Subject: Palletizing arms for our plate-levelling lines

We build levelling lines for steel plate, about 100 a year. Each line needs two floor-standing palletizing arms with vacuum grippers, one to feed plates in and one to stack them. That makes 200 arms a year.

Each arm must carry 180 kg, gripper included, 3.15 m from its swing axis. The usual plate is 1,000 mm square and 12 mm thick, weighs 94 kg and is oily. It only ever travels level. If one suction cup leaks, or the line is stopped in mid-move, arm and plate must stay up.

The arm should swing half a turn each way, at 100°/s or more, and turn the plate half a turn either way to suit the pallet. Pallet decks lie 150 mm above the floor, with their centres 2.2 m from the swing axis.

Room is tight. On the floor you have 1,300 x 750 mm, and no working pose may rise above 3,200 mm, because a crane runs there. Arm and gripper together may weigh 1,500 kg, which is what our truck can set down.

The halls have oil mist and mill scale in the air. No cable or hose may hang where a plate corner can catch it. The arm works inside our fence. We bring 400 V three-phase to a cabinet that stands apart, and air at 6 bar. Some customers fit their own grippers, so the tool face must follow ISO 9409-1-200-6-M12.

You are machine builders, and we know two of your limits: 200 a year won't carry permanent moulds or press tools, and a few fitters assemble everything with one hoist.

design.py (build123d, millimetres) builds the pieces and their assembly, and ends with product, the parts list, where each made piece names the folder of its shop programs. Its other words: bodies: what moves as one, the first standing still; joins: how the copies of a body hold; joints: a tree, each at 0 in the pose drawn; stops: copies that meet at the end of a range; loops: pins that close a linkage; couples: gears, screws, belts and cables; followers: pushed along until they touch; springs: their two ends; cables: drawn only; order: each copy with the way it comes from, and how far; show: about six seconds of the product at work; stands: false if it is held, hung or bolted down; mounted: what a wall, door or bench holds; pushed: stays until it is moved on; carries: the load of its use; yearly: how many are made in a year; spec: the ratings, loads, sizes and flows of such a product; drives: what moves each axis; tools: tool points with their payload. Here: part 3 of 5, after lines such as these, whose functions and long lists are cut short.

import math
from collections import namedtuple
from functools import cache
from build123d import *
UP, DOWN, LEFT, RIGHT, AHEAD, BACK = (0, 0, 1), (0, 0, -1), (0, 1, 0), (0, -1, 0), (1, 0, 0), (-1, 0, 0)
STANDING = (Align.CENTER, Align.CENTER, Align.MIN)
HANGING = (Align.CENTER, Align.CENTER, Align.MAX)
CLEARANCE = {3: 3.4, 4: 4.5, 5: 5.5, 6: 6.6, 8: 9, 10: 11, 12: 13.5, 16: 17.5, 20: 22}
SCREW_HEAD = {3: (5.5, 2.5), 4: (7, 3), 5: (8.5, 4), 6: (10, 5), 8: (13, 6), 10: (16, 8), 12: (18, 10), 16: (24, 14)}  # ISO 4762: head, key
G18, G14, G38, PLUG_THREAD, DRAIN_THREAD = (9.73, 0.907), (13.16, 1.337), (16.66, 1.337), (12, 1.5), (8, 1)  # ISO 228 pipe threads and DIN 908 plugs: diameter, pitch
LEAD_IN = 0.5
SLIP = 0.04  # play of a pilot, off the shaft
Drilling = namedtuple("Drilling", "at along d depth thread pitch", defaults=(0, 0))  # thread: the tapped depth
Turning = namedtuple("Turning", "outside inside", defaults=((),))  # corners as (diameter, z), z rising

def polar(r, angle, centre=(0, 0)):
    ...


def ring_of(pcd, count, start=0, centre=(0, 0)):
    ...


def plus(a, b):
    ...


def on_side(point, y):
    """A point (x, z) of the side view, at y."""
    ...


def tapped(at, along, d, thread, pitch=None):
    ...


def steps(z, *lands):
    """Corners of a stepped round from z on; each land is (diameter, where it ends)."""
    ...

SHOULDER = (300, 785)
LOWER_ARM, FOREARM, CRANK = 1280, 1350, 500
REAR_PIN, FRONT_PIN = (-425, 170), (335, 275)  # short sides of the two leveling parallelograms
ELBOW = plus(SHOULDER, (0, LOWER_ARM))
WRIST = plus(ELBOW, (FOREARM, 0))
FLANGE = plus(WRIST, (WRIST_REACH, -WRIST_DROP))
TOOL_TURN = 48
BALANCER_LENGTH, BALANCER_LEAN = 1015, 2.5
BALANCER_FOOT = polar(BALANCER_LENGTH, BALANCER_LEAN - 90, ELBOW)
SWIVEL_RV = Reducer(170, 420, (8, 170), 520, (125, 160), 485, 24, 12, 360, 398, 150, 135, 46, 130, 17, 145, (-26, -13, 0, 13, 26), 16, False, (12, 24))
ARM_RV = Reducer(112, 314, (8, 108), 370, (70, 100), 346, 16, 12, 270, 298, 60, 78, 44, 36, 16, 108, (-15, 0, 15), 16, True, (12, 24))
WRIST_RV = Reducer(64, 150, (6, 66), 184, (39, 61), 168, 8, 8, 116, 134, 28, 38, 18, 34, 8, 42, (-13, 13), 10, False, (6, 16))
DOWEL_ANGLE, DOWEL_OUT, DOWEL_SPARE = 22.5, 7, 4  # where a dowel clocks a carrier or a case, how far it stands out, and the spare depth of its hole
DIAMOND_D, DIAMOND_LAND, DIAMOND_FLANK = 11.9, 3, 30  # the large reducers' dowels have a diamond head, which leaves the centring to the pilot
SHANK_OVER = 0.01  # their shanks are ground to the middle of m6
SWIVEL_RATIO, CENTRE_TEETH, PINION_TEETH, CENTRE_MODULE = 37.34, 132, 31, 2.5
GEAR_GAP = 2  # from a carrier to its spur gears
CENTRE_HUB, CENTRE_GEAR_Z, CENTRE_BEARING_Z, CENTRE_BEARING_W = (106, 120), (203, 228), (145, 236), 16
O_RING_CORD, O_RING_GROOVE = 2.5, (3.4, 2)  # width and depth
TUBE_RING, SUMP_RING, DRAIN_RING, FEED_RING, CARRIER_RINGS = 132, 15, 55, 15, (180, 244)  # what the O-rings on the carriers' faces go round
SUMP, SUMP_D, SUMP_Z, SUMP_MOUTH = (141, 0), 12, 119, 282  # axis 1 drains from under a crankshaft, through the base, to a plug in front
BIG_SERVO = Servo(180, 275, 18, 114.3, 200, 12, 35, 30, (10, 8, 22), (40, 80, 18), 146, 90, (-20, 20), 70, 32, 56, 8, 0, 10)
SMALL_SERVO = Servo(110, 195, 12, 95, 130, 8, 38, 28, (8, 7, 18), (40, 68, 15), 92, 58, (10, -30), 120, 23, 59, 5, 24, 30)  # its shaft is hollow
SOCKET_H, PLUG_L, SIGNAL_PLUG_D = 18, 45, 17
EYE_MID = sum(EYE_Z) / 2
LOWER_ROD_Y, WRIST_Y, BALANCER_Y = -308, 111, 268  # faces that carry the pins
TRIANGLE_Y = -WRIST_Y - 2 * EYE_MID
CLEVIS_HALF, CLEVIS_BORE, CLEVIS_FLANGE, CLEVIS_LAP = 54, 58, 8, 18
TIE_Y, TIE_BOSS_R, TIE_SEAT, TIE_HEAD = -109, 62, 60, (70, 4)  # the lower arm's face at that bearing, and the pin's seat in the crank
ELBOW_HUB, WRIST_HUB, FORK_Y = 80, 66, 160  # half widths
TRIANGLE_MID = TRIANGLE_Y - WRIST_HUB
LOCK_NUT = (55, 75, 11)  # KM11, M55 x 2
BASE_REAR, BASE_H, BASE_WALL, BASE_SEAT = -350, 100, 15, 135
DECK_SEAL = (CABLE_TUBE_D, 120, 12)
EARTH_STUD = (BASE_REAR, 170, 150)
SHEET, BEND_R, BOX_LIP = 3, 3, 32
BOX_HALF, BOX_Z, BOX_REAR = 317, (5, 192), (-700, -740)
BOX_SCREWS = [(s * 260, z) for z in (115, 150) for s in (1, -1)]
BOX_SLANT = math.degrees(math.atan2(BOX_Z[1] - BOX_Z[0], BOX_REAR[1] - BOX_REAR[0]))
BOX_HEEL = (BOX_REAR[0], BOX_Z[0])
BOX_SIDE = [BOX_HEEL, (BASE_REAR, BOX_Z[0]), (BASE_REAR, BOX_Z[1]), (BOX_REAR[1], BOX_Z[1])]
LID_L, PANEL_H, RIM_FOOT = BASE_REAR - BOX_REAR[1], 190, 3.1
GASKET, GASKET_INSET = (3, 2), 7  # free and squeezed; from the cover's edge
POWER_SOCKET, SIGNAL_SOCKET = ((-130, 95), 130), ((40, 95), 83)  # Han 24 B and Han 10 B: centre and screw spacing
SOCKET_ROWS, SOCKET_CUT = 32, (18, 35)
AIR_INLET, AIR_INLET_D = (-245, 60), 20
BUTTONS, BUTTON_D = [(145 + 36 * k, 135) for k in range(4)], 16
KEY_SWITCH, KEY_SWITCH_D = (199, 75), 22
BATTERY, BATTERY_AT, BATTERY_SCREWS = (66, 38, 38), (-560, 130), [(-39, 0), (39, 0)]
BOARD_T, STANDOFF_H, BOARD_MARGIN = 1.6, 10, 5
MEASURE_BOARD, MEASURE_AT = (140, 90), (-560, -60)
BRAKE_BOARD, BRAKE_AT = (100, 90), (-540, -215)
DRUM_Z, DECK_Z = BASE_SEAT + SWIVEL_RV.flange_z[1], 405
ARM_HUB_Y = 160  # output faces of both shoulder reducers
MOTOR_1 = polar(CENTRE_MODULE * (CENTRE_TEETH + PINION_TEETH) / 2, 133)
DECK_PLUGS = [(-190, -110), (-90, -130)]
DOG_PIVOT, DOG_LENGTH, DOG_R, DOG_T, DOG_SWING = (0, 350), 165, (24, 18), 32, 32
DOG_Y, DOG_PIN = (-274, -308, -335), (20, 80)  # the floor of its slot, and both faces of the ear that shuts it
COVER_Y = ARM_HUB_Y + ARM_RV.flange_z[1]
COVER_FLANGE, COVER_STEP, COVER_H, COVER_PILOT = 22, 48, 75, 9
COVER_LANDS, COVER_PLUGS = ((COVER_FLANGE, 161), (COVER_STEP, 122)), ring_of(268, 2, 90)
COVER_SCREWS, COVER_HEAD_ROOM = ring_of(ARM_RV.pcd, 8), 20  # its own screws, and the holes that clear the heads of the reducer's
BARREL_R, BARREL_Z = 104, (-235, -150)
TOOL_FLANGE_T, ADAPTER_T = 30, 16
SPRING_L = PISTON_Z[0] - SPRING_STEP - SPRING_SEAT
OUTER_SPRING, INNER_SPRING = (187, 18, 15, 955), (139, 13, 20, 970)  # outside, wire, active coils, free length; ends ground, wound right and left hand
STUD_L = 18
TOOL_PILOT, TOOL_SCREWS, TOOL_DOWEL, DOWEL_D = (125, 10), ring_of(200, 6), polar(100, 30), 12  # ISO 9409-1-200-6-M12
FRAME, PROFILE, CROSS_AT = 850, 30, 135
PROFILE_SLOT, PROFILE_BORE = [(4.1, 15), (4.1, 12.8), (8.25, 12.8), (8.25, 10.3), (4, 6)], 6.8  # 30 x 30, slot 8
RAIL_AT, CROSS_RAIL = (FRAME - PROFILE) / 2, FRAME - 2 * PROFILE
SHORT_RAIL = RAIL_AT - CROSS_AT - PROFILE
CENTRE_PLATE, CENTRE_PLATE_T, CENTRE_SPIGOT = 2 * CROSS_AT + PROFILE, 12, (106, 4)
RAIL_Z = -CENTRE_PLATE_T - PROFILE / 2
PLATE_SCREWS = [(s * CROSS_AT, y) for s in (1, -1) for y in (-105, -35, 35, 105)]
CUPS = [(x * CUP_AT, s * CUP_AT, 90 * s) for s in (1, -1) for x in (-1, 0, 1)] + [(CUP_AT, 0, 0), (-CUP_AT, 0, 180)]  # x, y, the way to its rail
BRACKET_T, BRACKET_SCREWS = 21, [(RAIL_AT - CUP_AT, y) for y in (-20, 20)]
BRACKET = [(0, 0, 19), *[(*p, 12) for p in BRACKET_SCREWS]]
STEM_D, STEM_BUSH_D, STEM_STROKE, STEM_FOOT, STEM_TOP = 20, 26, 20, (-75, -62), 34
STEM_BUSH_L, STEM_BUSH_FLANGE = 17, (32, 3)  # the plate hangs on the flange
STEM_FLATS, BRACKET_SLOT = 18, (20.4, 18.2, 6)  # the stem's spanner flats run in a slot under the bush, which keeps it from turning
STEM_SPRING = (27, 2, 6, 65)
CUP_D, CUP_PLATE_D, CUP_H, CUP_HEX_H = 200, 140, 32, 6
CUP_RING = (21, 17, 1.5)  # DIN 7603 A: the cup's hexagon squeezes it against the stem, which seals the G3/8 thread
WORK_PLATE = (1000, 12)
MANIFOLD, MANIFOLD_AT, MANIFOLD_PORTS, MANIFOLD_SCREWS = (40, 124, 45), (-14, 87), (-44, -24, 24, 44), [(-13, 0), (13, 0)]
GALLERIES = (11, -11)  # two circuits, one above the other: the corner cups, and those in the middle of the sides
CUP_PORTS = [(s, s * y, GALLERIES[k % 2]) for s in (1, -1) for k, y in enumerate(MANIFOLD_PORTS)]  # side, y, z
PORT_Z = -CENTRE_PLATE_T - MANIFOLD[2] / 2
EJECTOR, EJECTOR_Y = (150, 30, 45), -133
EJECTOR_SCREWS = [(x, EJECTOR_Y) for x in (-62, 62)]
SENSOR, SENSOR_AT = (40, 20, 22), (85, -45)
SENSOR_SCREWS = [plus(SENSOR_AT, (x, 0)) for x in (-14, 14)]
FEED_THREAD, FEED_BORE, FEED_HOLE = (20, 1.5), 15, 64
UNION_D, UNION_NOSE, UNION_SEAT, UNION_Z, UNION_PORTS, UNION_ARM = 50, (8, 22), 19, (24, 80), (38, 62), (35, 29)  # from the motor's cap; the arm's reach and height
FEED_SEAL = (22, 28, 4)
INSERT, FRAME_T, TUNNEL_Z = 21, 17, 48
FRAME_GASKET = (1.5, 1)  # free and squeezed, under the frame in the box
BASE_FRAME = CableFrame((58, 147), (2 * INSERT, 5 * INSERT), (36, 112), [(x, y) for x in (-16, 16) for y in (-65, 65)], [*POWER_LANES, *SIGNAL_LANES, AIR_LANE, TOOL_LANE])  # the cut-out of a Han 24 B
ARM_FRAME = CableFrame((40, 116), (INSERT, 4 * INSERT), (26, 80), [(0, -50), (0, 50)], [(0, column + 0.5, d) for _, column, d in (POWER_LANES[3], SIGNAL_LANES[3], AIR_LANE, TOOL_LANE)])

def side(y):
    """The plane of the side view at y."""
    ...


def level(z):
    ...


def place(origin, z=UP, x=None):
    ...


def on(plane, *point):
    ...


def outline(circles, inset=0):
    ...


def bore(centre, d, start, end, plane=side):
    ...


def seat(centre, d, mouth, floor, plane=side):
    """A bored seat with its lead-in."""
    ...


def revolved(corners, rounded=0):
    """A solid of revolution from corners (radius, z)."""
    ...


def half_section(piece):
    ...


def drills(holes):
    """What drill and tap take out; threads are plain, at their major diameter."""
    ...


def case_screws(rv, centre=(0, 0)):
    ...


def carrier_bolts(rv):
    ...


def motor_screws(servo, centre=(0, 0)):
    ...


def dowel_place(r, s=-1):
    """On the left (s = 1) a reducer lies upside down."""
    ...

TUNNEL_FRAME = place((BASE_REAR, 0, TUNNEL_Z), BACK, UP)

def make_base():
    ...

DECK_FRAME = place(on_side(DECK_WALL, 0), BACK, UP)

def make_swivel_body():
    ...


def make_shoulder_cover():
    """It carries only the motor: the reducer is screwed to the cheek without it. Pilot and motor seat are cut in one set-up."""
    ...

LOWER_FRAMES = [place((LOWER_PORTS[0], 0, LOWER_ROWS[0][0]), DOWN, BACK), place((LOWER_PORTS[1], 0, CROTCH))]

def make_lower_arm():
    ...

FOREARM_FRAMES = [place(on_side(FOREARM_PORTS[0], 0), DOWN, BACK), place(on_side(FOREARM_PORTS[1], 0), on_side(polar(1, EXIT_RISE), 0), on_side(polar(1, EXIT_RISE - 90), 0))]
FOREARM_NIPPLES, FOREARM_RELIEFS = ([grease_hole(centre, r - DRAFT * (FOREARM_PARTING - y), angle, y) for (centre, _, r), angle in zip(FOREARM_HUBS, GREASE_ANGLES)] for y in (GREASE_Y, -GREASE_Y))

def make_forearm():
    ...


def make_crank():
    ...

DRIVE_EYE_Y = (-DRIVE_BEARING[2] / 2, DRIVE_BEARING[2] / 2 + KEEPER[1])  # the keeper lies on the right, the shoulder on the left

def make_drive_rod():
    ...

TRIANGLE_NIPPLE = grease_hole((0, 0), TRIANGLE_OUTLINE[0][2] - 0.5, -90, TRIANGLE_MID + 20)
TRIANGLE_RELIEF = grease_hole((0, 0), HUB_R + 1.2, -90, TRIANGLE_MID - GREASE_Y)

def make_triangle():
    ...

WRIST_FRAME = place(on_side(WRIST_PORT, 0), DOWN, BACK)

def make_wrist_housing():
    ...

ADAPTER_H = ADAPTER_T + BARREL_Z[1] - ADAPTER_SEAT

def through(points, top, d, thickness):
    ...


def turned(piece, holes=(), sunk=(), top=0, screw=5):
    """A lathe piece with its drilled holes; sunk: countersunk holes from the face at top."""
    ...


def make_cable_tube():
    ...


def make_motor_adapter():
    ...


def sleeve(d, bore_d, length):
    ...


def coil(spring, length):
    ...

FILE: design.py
def make_inner_spring():
    return coil(INNER_SPRING, SPRING_L)


# ---- Rear box and boards ----
PANEL_SEAT = Plane(on_side(BOX_HEEL, 0), RIGHT, on_side(polar(1, BOX_SLANT + 90), 0))
LID_SEAT = Plane((BOX_REAR[1], 0, BOX_Z[1]), RIGHT, UP)
PANEL, LID = PANEL_SEAT.offset(GASKET[1]), LID_SEAT.offset(GASKET[1])
CLINCH = {4: (5.4, 7.9), 5: (6.4, 8.7)}  # self-clinching nuts: shank, body
BOX_FLOOR = BOX_Z[0] + SHEET
MEASURE_PLANE, BRAKE_PLANE = (Plane((*at, BOX_FLOOR + STANDOFF_H), RIGHT, UP) for at in (MEASURE_AT, BRAKE_AT))


def board_holes(size):
    return [(x * (size[0] / 2 - BOARD_MARGIN), y * (size[1] / 2 - BOARD_MARGIN)) for x in ((-1, 0, 1) if size[0] > 100 else (-1, 1)) for y in (-1, 1)]


def socket_screws(socket):
    return [plus(socket[0], (x * socket[1] / 2, y * SOCKET_ROWS / 2)) for x in (-1, 1) for y in (-1, 1)]


def cover_screws(length, rows):
    """Round the lip of one of the box's openings."""
    edge, end = BOX_HALF - SHEET - BOX_LIP / 2, BOX_LIP / 2 + 2
    return [(k * edge / 2, end + (length - 2 * end) * row / rows) for row in range(rows + 1) for k in range(-2, 3) if abs(k) == 2 or row in (0, rows)]


LID_SCREWS, PANEL_SCREWS = cover_screws(LID_L, 3), cover_screws(PANEL_H, 1)

STANDOFFS = [on(plane, *p, -STANDOFF_H) for plane, size in ((MEASURE_PLANE, MEASURE_BOARD), (BRAKE_PLANE, BRAKE_BOARD)) for p in board_holes(size)]
BOX_HOLES = [tapped(p, DOWN, 3, SHEET + 2) for p in STANDOFFS + [(*plus(BATTERY_AT, p), BOX_FLOOR) for p in BATTERY_SCREWS]]
RIM_HOLES = [Drilling(on(plane, *p, 0), tuple(-plane.z_dir), CLINCH[5][0], SHEET + 1) for plane, points in ((LID_SEAT, LID_SCREWS), (PANEL_SEAT, PANEL_SCREWS)) for p in points]
FRONT_HOLES = [(BOX_SCREWS, CLEARANCE[8]), ([EARTH_STUD[1:]], CLEARANCE[6]), ([(y, TUNNEL_Z + x) for x, y in BASE_FRAME.screws], 6)]  # as (y, z)
SOCKET_SCREWS = socket_screws(POWER_SOCKET) + socket_screws(SIGNAL_SOCKET)
PANEL_HOLES = through(SOCKET_SCREWS, SHEET, CLINCH[4][0], SHEET)


def box_opening(length):
    with BuildSketch() as opening:
        with Locations((0, length / 2)):
            RectangleRounded(2 * (BOX_HALF - SHEET - BOX_LIP), length - 2 * BOX_LIP, 8)
    return opening.sketch


def box_side():
    with BuildSketch() as flat:
        Polygon(*BOX_SIDE, align=None)
        fillet(flat.vertices().group_by(Axis.Y)[-1], BEND_R + SHEET)
    return flat.sketch


def box_front():
    """The holes in the wall that lies on the base, as (y, z)."""
    with BuildSketch() as holes:
        for points, d in FRONT_HOLES:
            with Locations(*points):
                Circle(d / 2)
        with Locations((0, TUNNEL_Z)):
            RectangleRounded(*BASE_FRAME.window[::-1], 4)
    return holes.sketch


def make_rear_box():
    """Floor and sides; the rim is welded in between them all round."""
    with BuildPart() as box:
        with BuildSketch(Plane.YZ.offset(BASE_REAR)):
            with Locations((0, BOX_Z[0] + BOX_Z[1])):
                RectangleRounded(2 * BOX_HALF, 2 * BOX_Z[1], BEND_R + SHEET)
                RectangleRounded(2 * (BOX_HALF - SHEET), 2 * (BOX_Z[1] - SHEET), BEND_R, mode=Mode.SUBTRACT)
        extrude(amount=-LID_L)
        extrude(side(0) * box_side(), BOX_HALF, both=True, mode=Mode.INTERSECT)
        with Locations((BOX_HEEL[0], 0, BOX_HEEL[1] + BEND_R + SHEET)):
            Box(10, 2 * BOX_HALF, 10, align=(Align.MAX, Align.CENTER, Align.MAX), mode=Mode.SUBTRACT)  # the floor's edge is square
        add(drills(BOX_HOLES), mode=Mode.SUBTRACT)
    return box.part


def make_box_rim():
    """Front wall, and the frames on which lid and connector plate seal, folded from one sheet"""
    with BuildPart() as rim:
        with BuildSketch(side(0)):
            add(box_side())
            offset(amount=-SHEET, mode=Mode.SUBTRACT)
            with Locations((BASE_REAR, BOX_FLOOR)):
                Rectangle(LID_L, 10, align=Align.MAX, mode=Mode.SUBTRACT)
            with Locations(Location(polar(RIM_FOOT, BOX_SLANT, BOX_HEEL), BOX_SLANT - 90)):
                Rectangle(3 * SHEET, 10, align=(Align.CENTER, Align.MAX), mode=Mode.SUBTRACT)
        extrude(amount=BOX_HALF - SHEET, both=True)
        chamfer(rim.edges().filter_by(lambda edge: edge.length < SHEET + 1 and edge.center().Z < BOX_FLOOR + 1), BEND_R)
        extrude(Plane.YZ.offset(BASE_REAR) * box_front(), SHEET, both=True, mode=Mode.SUBTRACT)
        for plane, length in ((LID_SEAT, LID_L), (PANEL_SEAT, PANEL_H)):
            extrude(plane * box_opening(length), SHEET + 1, both=True, mode=Mode.SUBTRACT)
        add(drills(RIM_HOLES), mode=Mode.SUBTRACT)
    return rim.part


def gasket(length, screws):
    with BuildPart() as foam:
        with BuildSketch():
            with Locations((0, length / 2)):
                RectangleRounded(2 * (BOX_HALF - GASKET_INSET), length - 2 * GASKET_INSET - 2, 6)
            add(box_opening(length), mode=Mode.SUBTRACT)
            with Locations(*screws):
                Circle(3, mode=Mode.SUBTRACT)
        extrude(amount=GASKET[0])
    return foam.part


def make_lid_gasket():
    return gasket(LID_L, LID_SCREWS)


def make_panel_gasket():
    return gasket(PANEL_H, PANEL_SCREWS)


def make_box_lid():
    eaves = SHEET + GASKET[1]
    with BuildPart() as lid:
        with BuildSketch():
            with Locations((0, LID_L - 0.5)):
                RectangleRounded(2 * BOX_HALF, LID_L + eaves, 4, align=(Align.CENTER, Align.MAX))
            with Locations(*LID_SCREWS):
                Circle(3, mode=Mode.SUBTRACT)
        extrude(amount=SHEET)
    return lid.part


def make_connector_plate():
    with BuildPart() as plate:
        with BuildSketch():
            RectangleRounded(2 * BOX_HALF, PANEL_H, 4, align=(Align.CENTER, Align.MIN))
            for points, d in ((PANEL_SCREWS, 6), (BUTTONS, BUTTON_D + 0.3), ([KEY_SWITCH], KEY_SWITCH_D + 0.3), ([AIR_INLET], AIR_INLET_D + 0.5)):
                with Locations(*points):
                    Circle(d / 2, mode=Mode.SUBTRACT)
            for centre, spacing in (POWER_SOCKET, SIGNAL_SOCKET):
                with Locations(centre):
                    RectangleRounded(spacing - SOCKET_CUT[0], SOCKET_CUT[1], 2, mode=Mode.SUBTRACT)
        extrude(amount=SHEET)
        add(drills(PANEL_HOLES), mode=Mode.SUBTRACT)
    return plate.part


def bare_board(size):
    with BuildPart() as board:
        with BuildSketch():
            Rectangle(*size)
            with Locations(*board_holes(size)):
                Circle(1.6, mode=Mode.SUBTRACT)
        extrude(amount=BOARD_T)
    return board.part


def make_measurement_board():
    return bare_board(MEASURE_BOARD)


def make_brake_board():
    return bare_board(BRAKE_BOARD)


# ---- Vacuum tool ----
def rail_holes(length, across=(), tapped_ends=True):
    return [Drilling((x, PROFILE / 2, 0), RIGHT, 8.5, PROFILE + 1) for x in across] + [tapped((s * length / 2, 0, 0), (-s, 0, 0), 8, 24) for s in (1, -1) if tapped_ends]


SIDE_RAIL_HOLES, CROSS_RAIL_HOLES, SHORT_RAIL_HOLES = rail_holes(FRAME, (-RAIL_AT, -CROSS_AT, CROSS_AT, RAIL_AT), False), rail_holes(CROSS_RAIL, (-CROSS_AT, CROSS_AT)), rail_holes(SHORT_RAIL)
CENTRE_PLATE_HOLES = [
    *through(TOOL_SCREWS, 0, CLEARANCE[12], CENTRE_PLATE_T),
    *through(PLATE_SCREWS, 0, CLEARANCE[6], CENTRE_PLATE_T),
    *[tapped((*p, 0), DOWN, 5, CENTRE_PLATE_T + 2) for p in [*[plus(MANIFOLD_AT, p) for p in MANIFOLD_SCREWS], *EJECTOR_SCREWS, *SENSOR_SCREWS]],
]
PLATE_DOWEL = Drilling((*TOOL_DOWEL, 0), DOWN, DOWEL_D + 0.05, CENTRE_PLATE_T + 3)
CENTRE_PLATE_OUTLINE = [(x * (CENTRE_PLATE / 2 - 10), y * (CENTRE_PLATE / 2 - 10), 10) for x, y in ((-1, -1), (1, -1), (1, 1), (-1, 1))]
BRACKET_HOLES, BRACKET_SPOT = through(BRACKET_SCREWS, BRACKET_T, CLEARANCE[6], BRACKET_T), 11
BRACKET_TOP, BRACKET_SEAT = BRACKET_T - CENTRE_PLATE_T, STEM_BUSH_L + 0.5
STEM_STOP, STEM_SHOULDER = -CENTRE_PLATE_T - STEM_STROKE, BRACKET_TOP + STEM_BUSH_FLANGE[1]
STEM_THREAD, STEM_RELIEF = (16, 1.5), 13.6
STEM = Turning(steps(STEM_FOOT[0], (28, STEM_FOOT[1]), (22, STEM_STOP), (STEM_D - SLIP, STEM_SHOULDER), (STEM_RELIEF, STEM_SHOULDER + 3), (STEM_THREAD[0], STEM_TOP)), steps(STEM_FOOT[0], (8, STEM_TOP)))
STEM_HOLES = [tapped((0, 0, STEM_FOOT[0]), UP, G38[0], 12, G38[1]), tapped((0, 0, STEM_TOP), DOWN, G18[0], 8, G18[1])]
MANIFOLD_HOLES = [
    *[Drilling((0, -MANIFOLD[1] / 2, z), LEFT, G14[0], MANIFOLD[1] - 10, 10, G14[1]) for z in GALLERIES],
    *[Drilling((s * MANIFOLD[0] / 2, y, z), (-s, 0, 0), G18[0], MANIFOLD[0] / 2, 9, G18[1]) for s, y, z in CUP_PORTS],
    *through(MANIFOLD_SCREWS, MANIFOLD[2] / 2, CLEARANCE[5], MANIFOLD[2]),
]


def profile_section():
    with BuildSketch() as section:
        RectangleRounded(PROFILE, PROFILE, 2)
        with PolarLocations(0, 4):
            Polygon(*PROFILE_SLOT[::-1], *[(-x, y) for x, y in PROFILE_SLOT], align=None, mode=Mode.SUBTRACT)
        Circle(PROFILE_BORE / 2, mode=Mode.SUBTRACT)
    return section.face()


def rail(length, holes):
    with BuildPart() as part:
        extrude(Plane.YZ * profile_section(), length / 2, both=True)
        add(drills(holes), mode=Mode.SUBTRACT)
    return part.part


def make_side_rail():
    return rail(FRAME, SIDE_RAIL_HOLES)


def make_cross_rail():
    return rail(CROSS_RAIL, CROSS_RAIL_HOLES)


def make_short_rail():
    return rail(SHORT_RAIL, SHORT_RAIL_HOLES)


def make_centre_plate():
    with BuildPart() as plate:
        extrude(outline(CENTRE_PLATE_OUTLINE), CENTRE_PLATE_T, dir=DOWN)
        Hole(FEED_HOLE / 2)
        add(sleeve(TOOL_PILOT[0] - 2 * SLIP, *CENTRE_SPIGOT))
        chamfer(plate.faces().sort_by(Axis.Z)[-1].outer_wire().edges(), LEAD_IN)
        add(drills([*CENTRE_PLATE_HOLES, PLATE_DOWEL]), mode=Mode.SUBTRACT)
    return plate.part


def make_cup_bracket():
    with BuildPart() as bracket:
        extrude(outline(BRACKET), BRACKET_T, dir=UP)
        add(seat((0, 0), STEM_BUSH_D, BRACKET_T, BRACKET_T - BRACKET_SEAT, level), mode=Mode.SUBTRACT)
        with BuildSketch():
            RectangleRounded(*BRACKET_SLOT)
        extrude(amount=BRACKET_T, mode=Mode.SUBTRACT)
        with Locations(*[(*p, BRACKET_T) for p in BRACKET_SCREWS]):
            CounterBoreHole(CLEARANCE[6] / 2, BRACKET_SPOT / 2, BRACKET_TOP)
    return bracket.part


def make_cup_stem():
    with BuildPart() as stem:
        add(turned(STEM, STEM_HOLES))
        with Locations(*[(0, s * (STEM_FLATS + STEM_D) / 2, STEM_STOP) for s in (1, -1)]):
            Box(STEM_D, STEM_D, STEM_SHOULDER - STEM_STOP, align=STANDING, mode=Mode.SUBTRACT)
    return stem.part


STEM_SPRING_L = -CENTRE_PLATE_T - STEM_FOOT[1]


def make_stem_spring():
    return coil(STEM_SPRING, STEM_SPRING_L)


def make_manifold():
    with BuildPart() as block:
        Box(*MANIFOLD)
        add(drills(MANIFOLD_HOLES), mode=Mode.SUBTRACT)
    return block.part


DOG_OUTLINE, DOG_BORE = [(0, 0, DOG_R[0]), (DOG_LENGTH, 0, DOG_R[1])], DOG_PIN[0] + 0.1


def make_stop_dog():
    with BuildPart() as dog:
        extrude(outline(DOG_OUTLINE), DOG_T, dir=UP)
        add(seat((0, 0), DOG_BORE, DOG_T, -1, level), mode=Mode.SUBTRACT)
    return dog.part


def make_steel_plate():
    with BuildPart() as plate:
        Box(WORK_PLATE[0], WORK_PLATE[0], WORK_PLATE[1], align=HANGING)
    return plate.part


# ---- Bought: cycloidal reducers, teeth and balls left plain, simplified ----
THROW = 1.5  # of the crankshafts
PIN_RING = 10  # by which the ring of pins is narrower than the main bearings


def levels(rv):
    """Where the first main bearing starts, the discs start and end, and the second bearing ends."""
    first, last, width = round(0.33 * rv.length), round(0.76 * rv.length), round(0.14 * rv.length)
    return first - width, first, last, last + width


def disc_thickness(rv):
    return (levels(rv)[2] - levels(rv)[1] - 1) / 2


def pillars(rv, extra=0):
    with BuildSketch() as sketch:
        for pillar in (60, 180, 300):
            SlotArc(Edge.make_three_point_arc(*[polar(rv.bolt_r, pillar + k * rv.bolt_angles[-1]) for k in (-1, 0, 1)]), 1.8 * rv.bolt + extra)
    return sketch.sketch


def groove(d, face):
    """The O-ring groove that lies under a face, round a spigot of diameter d."""
    return Pos(0, 0, face - O_RING_GROOVE[1]) * sleeve(d + 1 + 2 * O_RING_GROOVE[0], d + 1, O_RING_GROOVE[1])


def o_ring_bore(spigot):
    return math.floor(spigot + 2)


def make_o_ring(spigot):
    with BuildPart() as ring:
        Torus((o_ring_bore(spigot) + O_RING_CORD) / 2, O_RING_CORD / 2)
    return ring.part


def dowel_sockets(rv, r, z):
    return [Drilling((*dowel_place(r, s), z), UP, rv.dowel[0] + SLIP, DOWEL_OUT + 2) for s in (1, -1)]


def make_dowel(d, length):
    return turned(Turning(steps(0, (d, length))))


def make_diamond_pin(d, length):
    """It is pressed to the floor of its hole with x pointing away from the reducer's axis, so that its two lands only clock the reducer."""
    head, slope = DOWEL_OUT + 1, math.tan(math.radians(DIAMOND_FLANK))
    tip = math.sqrt(DIAMOND_D ** 2 - DIAMOND_LAND ** 2) / 2 + DIAMOND_LAND / 2 / slope
    with BuildPart() as pin:
        revolve(half_section(Turning(steps(0, (DIAMOND_D, head), (d + SHANK_OVER, length + DOWEL_SPARE)))), Axis.Z)
        with BuildSketch():
            Circle(d)
            Polygon((tip * slope, 0), (0, tip), (-tip * slope, 0), (0, -tip), align=None, mode=Mode.SUBTRACT)
        extrude(amount=head, mode=Mode.SUBTRACT)
    return pin.part


def make_reducer_case(rv):
    z, d = levels(rv), rv.case_d - SLIP
    with BuildPart() as case:
        revolve(half_section(Turning(steps(rv.case_z[0], (d, rv.flange_z[0]), (rv.flange_d, rv.flange_z[1]), (d, rv.case_z[1])),
                                     steps(rv.case_z[0], (rv.race_d, z[1]), (rv.race_d - PIN_RING, z[2]), (rv.race_d, rv.case_z[1])))), Axis.Z)
        add(groove(rv.case_d, rv.flange_z[1]), mode=Mode.SUBTRACT)
        with Locations(*case_screws(rv)):
            Hole(CLEARANCE[rv.screw] / 2)
        if rv is ARM_RV:
            add(drills([tapped((*p, rv.flange_z[1]), DOWN, 8, 18) for p in COVER_SCREWS] + dowel_sockets(rv, rv.pcd / 2, rv.flange_z[0])), mode=Mode.SUBTRACT)
    return case.part


def make_reducer_carrier(rv, opening=0):
    z = levels(rv)
    with BuildPart() as carrier:
        Cylinder((rv.carrier_d - SLIP) / 2, z[1], align=STANDING)
        chamfer(carrier.faces().sort_by(Axis.Z)[0].edges(), LEAD_IN)
        extrude(pillars(rv), rv.length, dir=UP)
        add(bore((0, 0), rv.carrier_d - SLIP, z[2], rv.length, level))
        add([bore((0, 0), rv.bore, 12, rv.length, level), *[bore(p, rv.journal, 8, rv.length, level) for p in ring_of(2 * rv.crank_r, 3)]], mode=Mode.SUBTRACT)
        if opening:
            Hole(opening / 2)
        if rv is SWIVEL_RV:
            add(bore(SUMP, SUMP_D, 0, 12, level), mode=Mode.SUBTRACT)
        if rv.through:
            add([groove(d, O_RING_GROOVE[1]) for d in CARRIER_RINGS], mode=Mode.SUBTRACT)
        add(drills(dowel_sockets(rv, rv.bolt_r, 0)), mode=Mode.SUBTRACT)
        add(drills(through(carrier_bolts(rv), rv.length, CLEARANCE[rv.bolt], rv.length) if rv.through else [tapped((*p, 0), UP, rv.bolt, 2 * rv.bolt) for p in carrier_bolts(rv)]), mode=Mode.SUBTRACT)
    return carrier.part


def make_cycloid_disc(rv):
    with BuildPart() as disc:
        with BuildSketch():
            Circle((rv.race_d - PIN_RING) / 2 - THROW - 0.3)
            Circle(rv.bore / 2, mode=Mode.SUBTRACT)
            with PolarLocations(rv.crank_r, 3):
                Circle(rv.journal / 2 + 2 * THROW, mode=Mode.SUBTRACT)
            add(pillars(rv, 2 * THROW + 1), mode=Mode.SUBTRACT)
        extrude(amount=disc_thickness(rv))
    return disc.part


def make_crankshaft(rv):
    z, gear = levels(rv), rv.length + GEAR_GAP
    with BuildPart() as shaft:
        add([bore((0, 0), rv.journal, 8, gear, level), bore((0, 0), 2 * rv.crank_r - rv.pinion_d - 0.6, gear, gear + rv.gear_w, level)])
        add([bore((s * THROW, 0), rv.journal + 4 * THROW, start, start + s * disc_thickness(rv), level) for s, start in ((1, z[1]), (-1, z[2]))])
    return shaft.part


def make_main_bearing(rv):
    return make_ball_bearing((rv.carrier_d, rv.race_d, levels(rv)[1] - levels(rv)[0]))


def reducer_seal(rv):
    """Its lip is drawn at the free size."""
    return rv.carrier_d - (rv.race_d - rv.carrier_d) / 8, rv.race_d, min(12, levels(rv)[0] - rv.case_z[0] - 1)


def make_centre_gear():
    (low, high), hub = CENTRE_BEARING_Z, CENTRE_HUB[1] - SLIP
    return turned(Turning(steps(low, (hub, low + CENTRE_BEARING_W), (SWIVEL_RV.pinion_d, CENTRE_GEAR_Z[0]), (CENTRE_MODULE * CENTRE_TEETH - 0.6, CENTRE_GEAR_Z[1]), (hub + 8, high), (hub, high + CENTRE_BEARING_W)),
                          steps(low, (CENTRE_HUB[0], high + CENTRE_BEARING_W))))


def seal_room(servo):
    """What the feed tube's seal takes of a hollow shaft's length."""
    return FEED_SEAL[2] if servo.bore else 0


def key_middle(servo):
    return 1 + seal_room(servo) + servo.key[2] / 2 - servo.shaft_l


def on_key(servo):
    """Where a set screw bears on the key of a hollow shaft."""
    return place((servo.shaft / 2 + 0.4 * servo.key[1], 0, key_middle(servo)), AHEAD)


def make_input_gear(servo, d, reach):
    """On the motor's shaft, in the motor's coordinates; its teeth end at -reach."""
    hub_end = seal_room(servo) - servo.shaft_l - 8
    with BuildPart() as gear:
        revolve(half_section(Turning(steps(-reach, (d, hub_end), (servo.gear_hub, -5)), steps(-reach, (servo.bore or CLEARANCE[servo.gear_screw], -servo.shaft_l), (servo.shaft + SLIP / 2, -5)))), Axis.Z)
        Box(servo.shaft / 2 + servo.key[1] / 2, servo.key[0], servo.shaft_l, align=(Align.MIN, Align.CENTER, Align.MAX), mode=Mode.SUBTRACT)
        if servo.bore:
            with Locations(on_key(servo)):
                Cylinder(servo.gear_screw / 2, 12, align=STANDING, mode=Mode.SUBTRACT)
    return gear.part


def servo_levels(servo):
    """Front bearing, rear bearing, brake and cap each start here."""
    rear = round(0.62 * servo.length)
    return 4, rear, rear + servo.bearing[2] + 4, round(0.86 * servo.length)


def servo_section(servo):
    with BuildSketch() as section:
        Rectangle(servo.side - 4, servo.side - 4)
        Rectangle(servo.pcd, servo.pcd, rotation=45, mode=Mode.INTERSECT)
        with Locations(*motor_screws(servo)):
            Circle(SCREW_HEAD[servo.screw][0] / 2 + 2, mode=Mode.SUBTRACT)
    return section.sketch


def servo_sockets(servo):
    """Power and signal: the foot of each socket, and its plug's diameter."""
    return [((servo.side / 2 - 2, y, servo.socket_z), d) for y, d in zip(servo.socket_y, (servo.plug_d, SIGNAL_PLUG_D))]


def make_servo_housing(servo):
    front, rear, brake, cap = servo_levels(servo)
    _, race, width = servo.bearing
    with BuildPart() as housing:
        with BuildSketch():
            Rectangle(servo.side, servo.side)
            Circle(servo.pcd / 2 + 1.2 * servo.screw, mode=Mode.INTERSECT)
            with Locations(*motor_screws(servo)):
                Circle(CLEARANCE[servo.screw] / 2, mode=Mode.SUBTRACT)
        extrude(amount=servo.flange_t)
        extrude(servo_section(servo), cap)
        Cylinder((servo.spigot - SLIP) / 2, 3, align=HANGING)
        add(groove(servo.spigot, O_RING_GROOVE[1]), mode=Mode.SUBTRACT)
        for foot, d in servo_sockets(servo):
            with Locations(place(foot, AHEAD)):
                Box(d, d, 3, align=STANDING)
                Cylinder(d / 2 - 2, SOCKET_H, align=STANDING)
        room = steps(-3, (servo.shaft + 1, front), (race, front + width), (servo.stator_d, rear), (race, brake), (servo.stator_d - 8, cap))
        add(revolved([(0, -3), *[(d / 2, z) for d, z in room], (0, cap)]), mode=Mode.SUBTRACT)
    return housing.part


def make_servo_stator(servo):
    front, rear, _, _ = servo_levels(servo)
    start, heads = front + servo.bearing[2] + 4, round(0.07 * servo.length)
    return turned(Turning(steps(start, (servo.stator_d - 12, start + heads), (servo.stator_d, rear - 4 - heads), (servo.stator_d - 12, rear - 4)), steps(start, (servo.rotor_d + 1.6, rear - 4))))


def make_key(servo):
    """DIN 6885 A, as it lies in the motor's shaft."""
    width, height, length = servo.key
    with BuildPart() as key:
        with BuildSketch(Plane.YZ.offset(servo.shaft / 2 - 0.6 * height)):
            with Locations((0, key_middle(servo))):
                SlotOverall(length, width, rotation=90)
        extrude(amount=height)
    return key.part


def make_servo_rotor(servo):
    front, rear, brake, cap = servo_levels(servo)
    seat_d, _, width = servo.bearing
    free, disc = round(0.07 * servo.length) + 4, brake + 4.3
    with BuildPart() as rotor:
        revolve(half_section(Turning(steps(-servo.shaft_l, (servo.shaft, front + 0.5), (seat_d - SLIP, front + width), (seat_d + 8, front + width + free), (servo.rotor_d, rear - free), (seat_d + 8, rear),
                                           (seat_d - SLIP, disc), (servo.rotor_d, disc + 4), (seat_d - 8, cap - 5), (servo.stub, cap + 12)))), Axis.Z)
        end = (0, 0, -servo.shaft_l)
        add([make_key(servo), *drills([Drilling(end, UP, servo.bore, servo.shaft_l + servo.length) if servo.bore else tapped(end, UP, servo.gear_screw, 22)])], mode=Mode.SUBTRACT)
        if servo.bore:
            add(seat((0, 0), FEED_SEAL[1], -servo.shaft_l, seal_room(servo) - servo.shaft_l, level), mode=Mode.SUBTRACT)
    return rotor.part


def make_servo_brake(servo):
    _, _, brake, cap = servo_levels(servo)
    hole = servo.bearing[0] + 2
    return turned(Turning(steps(brake, (servo.stator_d - 8, cap - 2)), steps(brake, (hole, brake + 4), (servo.rotor_d + 2, brake + 8.6), (hole, cap - 2))))


def make_servo_encoder(servo):
    cap = servo_levels(servo)[3]
    return turned(Turning(steps(cap - 2, (60, cap + 2), (48, cap + 20)), steps(cap - 2, (servo.stub + 0.2, cap + 13), (servo.bore, cap + 20))))


def make_servo_cap(servo):
    start = servo_levels(servo)[3]
    with BuildPart() as cap:
        extrude(level(start) * servo_section(servo), servo.length - start)
        with BuildPart(level(start), mode=Mode.INTERSECT) as block:
            Box(servo.side - 4, servo.side - 4, servo.length - start, align=STANDING)
            chamfer(block.faces().sort_by(Axis.Z)[-1].edges(), servo.side / 40)
            chamfer(block.faces().sort_by(Axis.Z)[0].edges(), 1)
        add(bore((0, 0), servo.stator_d, start, servo.length - 6, level), mode=Mode.SUBTRACT)
        if servo.bore:
            add([bore(p, d, start, servo.length, level) for p, d in (((0, 0), servo.bore), ((-UNION_ARM[0], 0), 5))], mode=Mode.SUBTRACT)
            add(seat((0, 0), FEED_SEAL[1], servo.length, servo.length - seal_room(servo), level), mode=Mode.SUBTRACT)
    return cap.part


PLUG_GRIP = 10


def make_motor_plug(d):
    return turned(Turning(steps(0, (d, 20), (d - 3, PLUG_L - 10), (d - 6, PLUG_L)), steps(0, (d - 4, PLUG_GRIP), (0, PLUG_L))))


# ---- Bought: bearings, seals and fasteners ----
def make_ball_bearing(size):
    d, outside, width = size
    with BuildPart() as bearing:
        add(sleeve(outside, d, width))
        with Locations((0, 0, 0), (0, 0, width - 1)):
            add(sleeve(d + 0.7 * (outside - d), d + 0.3 * (outside - d), 1), mode=Mode.SUBTRACT)
    return bearing.part


def make_roller_outer(size):
    """The outer ring of a sealed full-complement roller bearing, with its middle rib and both seals."""
    d, outside, width = size
    race, lip, rib = outside - 9, d + 10.2, outside - 13
    return turned(Turning(steps(0, (outside, width)), steps(0, (race, 1), (lip, 3), (race, width / 2 - 2), (rib, width / 2 + 2), (race, width - 3), (lip, width - 1), (race, width))))


def make_roller_inner(size):
    """Its inner ring; each row of rollers is a plain ring"""
    d, outside, width = size
    row, land = outside - 9 - SLIP, d + 10
    return turned(Turning(steps(0, (land, 5), (row, width / 2 - 2 - SLIP), (land, width / 2 + 2 + SLIP), (row, width - 5), (land, width)), steps(0, (d, width))))


def make_bearing_cup(b):
    slope = math.tan(math.radians(b.angle))
    with BuildPart() as ring:
        Cylinder(b.outside / 2, b.cup, align=STANDING)
        fillet(ring.edges().filter_by(GeomType.CIRCLE).sort_by(Axis.Z)[0], b.cup_r)
        Cone(0.04 - b.apex * slope, 0.04 + (b.cup - b.apex) * slope, b.cup, align=STANDING, mode=Mode.SUBTRACT)
    return ring.part


def make_bearing_cone(b):
    """The inner ring with its rollers and cage."""
    taper = math.radians(b.angle - b.lean)
    long, low, high = 0.68 * b.cone, b.width - 0.87 * b.cone, b.width - 0.19 * b.cone
    r_low, r_high = ((z - b.apex) * math.tan(math.radians(b.lean) - taper) + 0.05 for z in (low, high))
    cage, flare = (b.bore + b.outside) / 4 + 0.2 * b.roller, 0.41 * b.cone * math.tan(math.radians(b.lean))
    with BuildPart() as ring:
        with Locations((0, 0, (low + high) / 2)):
            Cone(cage - flare, cage + flare, 0.82 * b.cone)
            Cone(cage - flare - 0.12 * b.roller, cage + flare - 0.12 * b.roller, 0.82 * b.cone, mode=Mode.SUBTRACT)
        with Locations(*[Rot(0, 0, 360 * k / b.rollers) * Pos(0, 0, b.apex) * Rot(0, b.lean, 0) * Pos(0, 0, b.reach) for k in range(b.rollers)]):
            Cone((b.reach - long / 2) * math.tan(taper), (b.reach + long / 2) * math.tan(taper), long)
        with BuildSketch(Plane.XZ):
            Polygon((b.bore / 2, b.width - b.cone), (r_low + 0.12 * b.roller, b.width - b.cone), (r_low + 0.12 * b.roller, low), (r_low, low), (r_high, high),
                    (r_high + 0.35 * b.roller, high), (r_high + 0.35 * b.roller, b.width), (b.bore / 2, b.width), align=None)
        revolve(axis=Axis.Z)
        fillet(ring.edges().filter_by(GeomType.CIRCLE).group_by(Axis.Z)[-1].sort_by(SortBy.RADIUS)[0], b.cone_r)
    return ring.part


def make_lip_seal(size):
    r, h, width = size[0] / 2, (size[1] - size[0]) / 2, size[2]
    return revolved([(r + a * h, b * width) for a, b in ((0.2, 0), (0.93, 0), (1, 0.1), (1, 1), (0.75, 1), (0.75, 0.3), (0.35, 0.3), (0.35, 0.9), (0.2, 0.9), (0, 0.75), (0, 0.65), (0.2, 0.3))])


def hexagon(across, z, height):
    with BuildPart() as prism:
        with BuildSketch(level(z)):
            RegularPolygon(across / 2, 6, major_radius=False)
        extrude(amount=height)
    return prism.part


def socket_screw(d, length, head, key):
    """A screw whose head has these corners (radius, z), with a hexagon socket."""
    top = head[-1][1]
    with BuildPart() as screw:
        add(revolved([(0, -length), (d / 2 - 0.6, -length), (d / 2, 0.6 - length), *head, (0, top)]))
        add(hexagon(key, top, -0.6 * key), mode=Mode.SUBTRACT)
    return screw.part


def make_cap_screw(d, length):
    head, key = SCREW_HEAD[d]
    return socket_screw(d, length, [(d / 2, 0), (head / 2, 0), (head / 2, 0.9 * d), (head / 2 - 0.1 * d, d)], key)


def make_sunk_screw(d, length):
    return socket_screw(d, length, [(d / 2, -0.62 * d), (1.12 * d, 0)], round(0.62 * d))


def make_button_screw(d, length):
    return socket_screw(d, length, [(d / 2, 0), (0.9 * d, 0), (0.9 * d, 0.1 * d), (0.7 * d, 0.38 * d), (0.4 * d, 0.55 * d)], round(0.62 * d))


def make_grub_screw(d, length):
    return socket_screw(d, length, [(d / 2, 0)], d / 2)


def make_grease_nipple():
    with BuildPart() as nipple:
        add([hexagon(9, 0, 3), revolved([(0, -5.5), (4, -5.5), (4, 3), (2.2, 5), (3.25, 7), (3.25, 7.8), (2, 9.5), (0, 9.5)])])
        Hole(1)
    return nipple.part


def make_relief_valve():
    """Its sprung poppet is left out"""
    with BuildPart() as valve:
        add([hexagon(10, 0, 5), revolved([(0, -5.5), (4, -5.5), (4, 8.5), (3.5, 9), (0, 9)])])
        Hole(1.5)
    return valve.part


def make_screw_plug(d):
    collar = {8: 12, 12: 17}[d]
    return socket_screw(d, d, [(d / 2, 0), (collar / 2, 0), (collar / 2, 3)], d / 2)


def make_clinch_nut(d):
    shank, body = CLINCH[d]
    return revolved([(d / 2, -0.9), (shank / 2, -0.9), (shank / 2, 0), (body / 2, 0), (body / 2, 2), (d / 2, 2)])


def make_stem_nut():
    with BuildPart() as nut:
        add([hexagon(24, 0, 14.8), revolved([(0, 14.8), (11.3, 14.8), (9.6, 19.6), (0, 19.6)])])
        Hole(STEM_THREAD[0] / 2)
    return nut.part


def make_stem_bush():
    """Sold oversize, for an H7 bore."""
    with BuildPart() as bush:
        Cylinder(STEM_BUSH_D / 2, STEM_BUSH_L, align=HANGING)
        Cylinder(STEM_BUSH_FLANGE[0] / 2, STEM_BUSH_FLANGE[1], align=STANDING)
        Cylinder(STEM_D / 2, 3 * STEM_BUSH_L, mode=Mode.SUBTRACT)
        rims = bush.edges().filter_by(GeomType.CIRCLE).group_by(Axis.Z)
        chamfer(rims[0] + rims[-1], 0.6)
    return bush.part


def make_lock_nut():
    d, outside, width = LOCK_NUT
    with BuildPart() as nut:
        add(revolved([(d / 2, 0), (outside / 2 - 4, 0), (outside / 2, 2.5), (outside / 2, width), (d / 2, width)]))
        with PolarLocations(outside / 2, 4):
            Box(6, 7, 3 * width, mode=Mode.SUBTRACT)
    return nut.part


def make_nut(d, across, height):
    with BuildPart() as nut:
        add(hexagon(across, 0, height))
        Hole(d / 2)
    return nut.part


def make_slot_nut():
    half = [(4, 7.3), (7.5, 10.5), (7.5, 12.8), (3.9, 12.8), (3.9, 14.4)]
    with BuildPart() as nut:
        with BuildSketch(Plane.YZ):
            Polygon(*half, *[(-y, z) for y, z in half[::-1]], align=None)
        extrude(amount=10, both=True)
        Hole(3)
    return nut.part


def make_standoff():
    with BuildPart() as standoff:
        Cylinder(3.245, STANDOFF_H, align=STANDING)
        chamfer(standoff.edges().filter_by(GeomType.CIRCLE), 0.44)
        add(Rot(0, 0, 30) * hexagon(5.5, 0, STANDOFF_H), mode=Mode.INTERSECT)
        add(bore((0, 0), 3, STANDOFF_H, 4, level), mode=Mode.SUBTRACT)
        add(revolved([(0, -6), (1.2, -6), (1.5, -5.7), (1.5, -0.75), (1.175, -0.75), (1.175, 0), (0, 0)]))
    return standoff.part


def make_damper(size):
    """Its steel foot and stud are drawn in one with the polyurethane"""
    d, length, stud = size
    with BuildPart() as block:
        Cylinder(d / 2, length, align=STANDING)
        fillet(block.edges().sort_by(Axis.Z)[-1], 4)
        Cylinder(stud / 2, STUD_L, align=HANGING)
    return block.part


# ---- Bought: electrics and air ----
def make_panel_socket(spacing):
    """A Han B bulkhead housing with its insert."""
    with BuildPart() as socket:
        with BuildSketch():
            RectangleRounded(spacing + 10, 43, 4)
            with GridLocations(spacing, SOCKET_ROWS, 2, 2):
                Circle(CLEARANCE[4] / 2, mode=Mode.SUBTRACT)
        extrude(amount=4)
        with BuildSketch():
            RectangleRounded(spacing - 10, 40, 5)
        extrude(amount=26)
        with Locations((0, 0, 26)):
            Box(spacing - 20, 30, 10, align=HANGING, mode=Mode.SUBTRACT)
        with Locations((0, 0, 16)), GridLocations(8, 12, (spacing - 30) // 8, 2):
            Box(2.5, 2.5, 8, align=STANDING)
        Box(spacing - 20, 33, 20, align=HANGING)
    return socket.part


def make_push_button():
    """The button lies sunk in a guard collar."""
    return turned(Turning(steps(-30, (12, -22), (BUTTON_D, 0), (22, 10)), steps(-30, (0, 3), (18, 10))))


def make_key_switch():
    with BuildPart() as switch:
        add(turned(Turning(steps(-36, (18, -24), (KEY_SWITCH_D, 0), (29, 4), (19, 12)))))
        with Locations((0, 0, 12)):
            Box(2.5, 9, 16, mode=Mode.SUBTRACT)
    return switch.part


def make_battery():
    with BuildPart() as pack:
        Box(*BATTERY, align=STANDING)
        fillet(pack.edges().filter_by(Axis.X).group_by(Axis.Z)[-1], 14)
        extrude(outline([(*p, 5) for p in BATTERY_SCREWS]), 3, dir=UP)
        with Locations(*BATTERY_SCREWS):
            Hole(CLEARANCE[3] / 2)
    return pack.part


def make_cable_inserts(frame):
    """One slit insert for each cable, all drawn as one block"""
    with BuildPart() as inserts:
        Box(*frame.inserts, FRAME_T, align=STANDING)
        for row, column, d in frame.lanes:
            with Locations((INSERT * row, INSERT * column)):
                Hole(d / 2)
    return inserts.part


def make_cable_frame(frame):
    with BuildPart() as halves:
        with BuildSketch():
            RectangleRounded(*frame.size, 6)
            Rectangle(*frame.inserts, mode=Mode.SUBTRACT)
            with Locations(*frame.screws):
                Circle(CLEARANCE[5] / 2, mode=Mode.SUBTRACT)
        extrude(amount=FRAME_T)
    return halves.part


def make_frame_gasket():
    with BuildPart() as foam:
        with BuildSketch():
            RectangleRounded(*BASE_FRAME.size, 6)
            RectangleRounded(*BASE_FRAME.window, 4, mode=Mode.SUBTRACT)
            with Locations(*BASE_FRAME.screws):
                Circle(CLEARANCE[5] / 2, mode=Mode.SUBTRACT)
        extrude(amount=FRAME_GASKET[0])
    return foam.part


def make_bulkhead_union():
    with BuildPart() as union:
        add([bore((0, 0), AIR_INLET_D, -25, 14, level), hexagon(24, 0, 6)])
        Hole(5)
    return union.part


def make_ring_terminal():
    with BuildPart() as terminal:
        extrude(outline([(0, 0, 6), (20, 0, 3)]), 1, dir=UP)
        Hole(3.2)
    return terminal.part


TOOTHED = {5: (10, 5.3, 0.6), 6: (11, 6.4, 0.7), 8: (15, 8.4, 0.8)}  # DIN 6797 A; the teeth cut through the paint and earth each sheet


def make_toothed_washer(d):
    with BuildPart() as washer:
        add(sleeve(*TOOTHED[d]))
        with PolarLocations(TOOTHED[d][0] / 2, 8):
            Box(2.6, 0.3 * d, 2, mode=Mode.SUBTRACT)
    return washer.part


FITTING_L, ELBOW_H, ELBOW_REACH = 22, 15, 23.5

def make_push_in_fitting(thread, hose):
    with BuildPart() as fitting:
        add([bore((0, 0), thread[0], -6, 0, level), hexagon(hose + 7, 0, 10), bore((0, 0), hose + 5, 10, FITTING_L, level)])
        Hole(hose / 2 - 1.2)
        add(bore((0, 0), hose, FITTING_L, 5, level), mode=Mode.SUBTRACT)
    return fitting.part


def make_union_rotor():
    """Hose and leads leave it down the middle; the passage and the slip rings are left out"""
    with BuildPart() as rotor:
        add([hexagon(27, UNION_NOSE[0], UNION_NOSE[1] - UNION_NOSE[0]), bore((0, 0), 25 - SLIP, UNION_NOSE[1], UNION_Z[1] - 6, level), bore((0, 0), 30, 46 + SLIP, 52 - SLIP, level)])
        add([bore((0, 0), FEED_THREAD[0], 0, UNION_SEAT, level), bore((0, 0), FEED_BORE, 0, UNION_Z[0], level)], mode=Mode.SUBTRACT)
    return rotor.part


def make_union_stator():
    reach, height = UNION_ARM
    with BuildPart() as stator:
        add(turned(Turning(steps(UNION_Z[0], (UNION_D, UNION_Z[1])), steps(UNION_Z[0], (25, 46), (31, 52), (25, UNION_Z[1] - 5), (0, UNION_Z[1])))))
        with Locations((3 - reach, 0)):
            Box(20, 14, height, align=STANDING)  # torque arm
        with Locations((-reach, 0)):
            Hole(CLEARANCE[5] / 2)
        with Locations(*[place((UNION_D / 2, 0, z), AHEAD) for z in UNION_PORTS]):
            Cylinder(8, 20)
    return stator.part


def make_push_in_elbow():
    with BuildPart() as elbow:
        add([bore((0, 0), G18[0], -6, 0, level), hexagon(13, 0, 5), bore((0, 0), 12, 5, ELBOW_H, level)])
        with Locations(place((ELBOW_REACH, 0, ELBOW_H), BACK)):
            Cylinder(7.5, ELBOW_REACH + 7.5, align=STANDING)
            Cylinder(4, ELBOW_REACH + 4, align=STANDING, mode=Mode.SUBTRACT)
        add(bore((0, 0), 5.6, -6, ELBOW_H, level), mode=Mode.SUBTRACT)
    return elbow.part


CUP_PLATE_Z = -CUP_RING[2] - CUP_HEX_H


def make_cup_ring():
    return sleeve(*CUP_RING)


def make_cup_fitting():
    with BuildPart() as fitting:
        add([bore((0, 0), G38[0], -CUP_RING[2], 9.5, level), hexagon(22, CUP_PLATE_Z, CUP_HEX_H), bore((0, 0), CUP_PLATE_D, CUP_PLATE_Z, CUP_PLATE_Z - 5, level)])
        Hole(3)
    return fitting.part


def make_cup_lip():
    top, r = CUP_PLATE_Z - 5, CUP_D / 2
    bead = [(CUP_PLATE_D / 2 + out, top + z) for out, z in ((5, -1), (3, 7), (-4, 7), (-4, 5), (0, 5), (0, 0))]  # round the fitting's plate
    return revolved([(4, top), (4, 9 - CUP_H), (0.8 * r, 9 - CUP_H), (r - 3, -CUP_H), (r, -CUP_H), (r, 2 - CUP_H), (0.85 * r, top - 5), *bead])


EJECTOR_PLUG = (20, -30)  # x and z on its inner side, beside the vacuum ports and the air port


def make_ejector():
    length, width, height = EJECTOR
    z = PORT_Z + CENTRE_PLATE_T
    with BuildPart() as ejector:
        Box(length, width, height, align=HANGING)
        fillet(ejector.edges().filter_by(Axis.Z), 4)
        with Locations(*[place((length / 2, 0, z + rise), AHEAD) for rise in GALLERIES]):
            Cylinder(9, 30, align=STANDING)  # silencers
        add(bore(EJECTOR_PLUG, 14, 0, width / 2 + 12))
        add([*[bore((MANIFOLD_AT[0], z + rise), 10, width / 2, -5) for rise in GALLERIES], bore((0, z), 8, width / 2, -5)], mode=Mode.SUBTRACT)
        with Locations(*[place((0, 0, z), (MANIFOLD_AT[0], 0, rise), LEFT) for rise in GALLERIES]):
            Cylinder(0.75, math.hypot(MANIFOLD_AT[0], GALLERIES[0]), align=STANDING, mode=Mode.SUBTRACT)  # nozzles
        with Locations(*[(x, 0) for x, _ in EJECTOR_SCREWS]):
            Hole(CLEARANCE[5] / 2)
    return ejector.part


def make_plate_sensor():
    with BuildPart() as sensor:
        Box(*SENSOR, align=HANGING)
        Cylinder(7, SENSOR[2] + 4, align=HANGING)
        with Locations(*[(x - SENSOR_AT[0], 0) for x, _ in SENSOR_SCREWS]):
            Hole(CLEARANCE[5] / 2)
    return sensor.part


# ---- Where things stand ----
def across(point, y, s=1, x=AHEAD):
    """A place on an axis that runs across the arm, facing left (s = 1) or right."""
    return place(on_side(point, y), (0, s, 0), x)


def up(z):
    return Pos(0, 0, z)


def over(z):
    """At z, upside down."""
    return place((0, 0, z), DOWN)


def pattern(points, at):
    return [Pos(*p) * at for p in points]


def copies(piece, places, *within):
    return [at * step * piece for at in places for step in within or [Location()]]


AT_SHOULDER, AT_ELBOW, AT_WRIST = (Pos(*on_side(p, 0)) for p in (SHOULDER, ELBOW, WRIST))
BALANCER_WAY = on_side(polar(1, BALANCER_LEAN + 90), 0)
BALANCER = place(on_side(ELBOW, BALANCER_Y + EYE_MID), BALANCER_WAY, LEFT)
TOOL = Pos(*on_side(FLANGE, 0)) * Rot(0, 0, TOOL_TURN)
CRANK_PIN, TAIL_PIN = plus(SHOULDER, (-CRANK, 0)), plus(ELBOW, (-CRANK, 0))

Pivot = namedtuple("Pivot", "host_body eye_body point y s toward")
PIVOTS = [
    Pivot("swivel", "lower rod", plus(SHOULDER, REAR_PIN), LOWER_ROD_Y, -1, UP),
    Pivot("triangle", "lower rod", plus(ELBOW, REAR_PIN), LOWER_ROD_Y, -1, DOWN),
    Pivot("triangle", "upper rod", plus(ELBOW, FRONT_PIN), TRIANGLE_Y, 1, AHEAD),
    Pivot("wrist", "upper rod", plus(WRIST, FRONT_PIN), -WRIST_Y, -1, BACK),
    Pivot("lower arm", "balancer can", ELBOW, BALANCER_Y, 1, tuple(-v for v in BALANCER_WAY)),
    Pivot("swivel", "balancer rod", BALANCER_FOOT, BALANCER_Y, 1, BALANCER_WAY),
]
PINS = [across(p.point, p.y, p.s, p.toward) for p in PIVOTS]
CLEVIS_PINS, CLEVIS_SLEEVES = ([across(p, s * CLEVIS_HALF, s) for p in (CRANK_PIN, TAIL_PIN)] for s in (-1, 1))
KEEPERS = [across(CRANK_PIN, DRIVE_EYE_Y[0], -1), across(TAIL_PIN, DRIVE_EYE_Y[0], -1), across(SHOULDER, TIE_Y, -1)]
NIPPLES, RELIEFS = ([AT_ELBOW * place(hole.at, -Vector(hole.along)) for hole in holes] for holes in ((*FOREARM_NIPPLES, TRIANGLE_NIPPLE), (*FOREARM_RELIEFS, TRIANGLE_RELIEF)))
HUBS = [(ELBOW, 0, ELBOW_HUB), (WRIST, 0, WRIST_HUB), (ELBOW, TRIANGLE_MID, WRIST_HUB)]
HUB_FACES = [across(point, middle + s * half, s) for point, middle, half in HUBS for s in (1, -1)]
GLANDS, TRIANGLE_END, WRIST_END = HUB_FACES[:5], HUB_FACES[5:], [across(WRIST, -WRIST_Y, -1)]

RV_1 = [up(BASE_SEAT)]
RV_23 = [across(SHOULDER, ARM_HUB_Y), across(SHOULDER, -ARM_HUB_Y, -1)]
RV_4 = [Pos(*on_side(FLANGE, 0)) * up(TOOL_FLANGE_T)]
CARRIER_4 = [TOOL * up(TOOL_FLANGE_T)]
COVERS = [at * up(ARM_RV.flange_z[1]) for at in RV_23]
BIG_MOTORS = [Pos(*MOTOR_1, DECK_Z), *[across(SHOULDER, s * (COVER_Y + COVER_H), s, DOWN) for s in (1, -1)]]
SMALL_MOTOR = [place((FLANGE[0], 0, WRIST[1] + BARREL_Z[1]), UP, BACK)]
GEAR_REACH = (DECK_Z - BASE_SEAT - CENTRE_GEAR_Z[0] + 1, COVER_Y + COVER_H - ARM_HUB_Y - ARM_RV.length - 1, WRIST_RV.flange_z[1] + ADAPTER_H - WRIST_RV.length - 1)
SERVOS = [(at, BIG_SERVO) for at in BIG_MOTORS] + [(SMALL_MOTOR[0], SMALL_SERVO)]
POWER_PLUGS, SIGNAL_PLUGS = ([at * place(servo_sockets(servo)[k][0], AHEAD) * up(SOCKET_H - PLUG_GRIP) for at, servo in SERVOS] for k in (0, 1))
O_RING_Z = O_RING_GROOVE[1] - O_RING_CORD / 2
OIL_PLUGS = [*pattern(DECK_PLUGS, up(DECK_Z)), *[at * p for at in COVERS for p in pattern(COVER_PLUGS, up(COVER_STEP))]]
ON_PANEL = [PANEL.location]
BOX_FIXINGS = [place((BASE_REAR - SHEET, y, z), BACK) for y, z in BOX_SCREWS]
LID_FIXINGS, PANEL_FIXINGS = ([plane.location * p for p in pattern(points, up(SHEET))] for plane, points in ((LID, LID_SCREWS), (PANEL, PANEL_SCREWS)))
EARTH = place(EARTH_STUD, BACK) * up(SHEET)
BASE_FRAMES = [TUNNEL_FRAME * up(SHEET + FRAME_GASKET[1]), DECK_FRAME]
ARM_FRAMES = [AT_SHOULDER * at for at in LOWER_FRAMES] + [AT_ELBOW * at for at in FOREARM_FRAMES] + [AT_WRIST * WRIST_FRAME]
FRAME_SCREWS = [at * p for frame, places in ((BASE_FRAME, BASE_FRAMES[1:]), (ARM_FRAME, ARM_FRAMES)) for at in places for p in pattern(frame.screws, up(FRAME_T))]
DOWELS = [RV_1[0] * Pos(*dowel_place(SWIVEL_RV.bolt_r)) * Rot(0, 0, DOWEL_ANGLE),
          *[at * Pos(*dowel_place(r, s), z) * Rot(0, 0, -s * DOWEL_ANGLE) for r, z in ((ARM_RV.bolt_r, 0), (ARM_RV.pcd / 2, ARM_RV.flange_z[0])) for at, s in zip(RV_23, (1, -1))]]
ADAPTER, UNION, AT_MANIFOLD = RV_4[0] * up(WRIST_RV.flange_z[1]), SMALL_MOTOR[0] * up(SMALL_SERVO.length), TOOL * Pos(*MANIFOLD_AT, PORT_Z)
STEMS = [TOOL * Pos(x, y) * Rot(0, 0, turn) for x, y, turn in CUPS]
ELBOWS = [TOOL * Pos(x, y, STEM_TOP) * Rot(0, 0, math.degrees(math.atan2(-y, -x))) for x, y, _ in CUPS]
CROSS_RAILS = (CROSS_AT, RAIL_AT, -CROSS_AT, -RAIL_AT)
SLOT_LIP = PROFILE_SLOT[1][1]  # a rail screw's head lies in the slot and draws the lips onto the other rail's end; its key goes through the cross hole
RAIL_SCREWS = [place((x - s * SLOT_LIP, y, RAIL_Z), (s, 0, 0)) for x, s in zip(CROSS_RAILS, (-1, 1, 1, -1)) for y in (-CROSS_AT, CROSS_AT)]
RAIL_SCREWS += [place((x, s * (RAIL_AT - SLOT_LIP), RAIL_Z), (0, s, 0)) for s in (1, -1) for x in CROSS_RAILS]


def discs(rv):
    return Pos(THROW, 0, levels(rv)[1]), Pos(-THROW, 0, levels(rv)[2] - disc_thickness(rv))


def crankshafts(rv):
    return pattern(ring_of(2 * rv.crank_r, 3), up(0))


def main_bearings(rv):
    return up(levels(rv)[0]), up(levels(rv)[2])


if __name__ == "__main__":
    assembly = Compound(children=[
        Location() * make_base(),  # Base-1
        Location() * make_cable_tube(),  # Cable tube-1
        up(BASE_SEAT - O_RING_Z) * make_o_ring(TUBE_RING),  # Tube O-ring-1
        Pos(*SUMP, BASE_SEAT - O_RING_Z) * make_o_ring(SUMP_RING),  # Sump O-ring-1
        place((SUMP_MOUTH, 0, SUMP_Z), AHEAD) * make_grub_screw(PLUG_THREAD[0], 10),  # Sump plug-1
        Location() * make_swivel_body(),  # Swivel body-1
        over(DECK_Z - 1) * make_lip_seal(DECK_SEAL),  # Deck seal-1
        *copies(make_shoulder_cover(), COVERS),  # Shoulder cover
        AT_SHOULDER * make_lower_arm(),  # Lower arm-1
        AT_SHOULDER * make_crank(),  # Crank-1
        Pos(*on_side(CRANK_PIN, 0)) * make_drive_rod(),  # Drive rod-1
        AT_ELBOW * make_forearm(),  # Forearm-1
        AT_ELBOW * make_triangle(),  # Triangle-1
        AT_WRIST * make_wrist_housing(),  # Wrist housing-1
        ADAPTER * make_motor_adapter(),  # Motor adapter-1
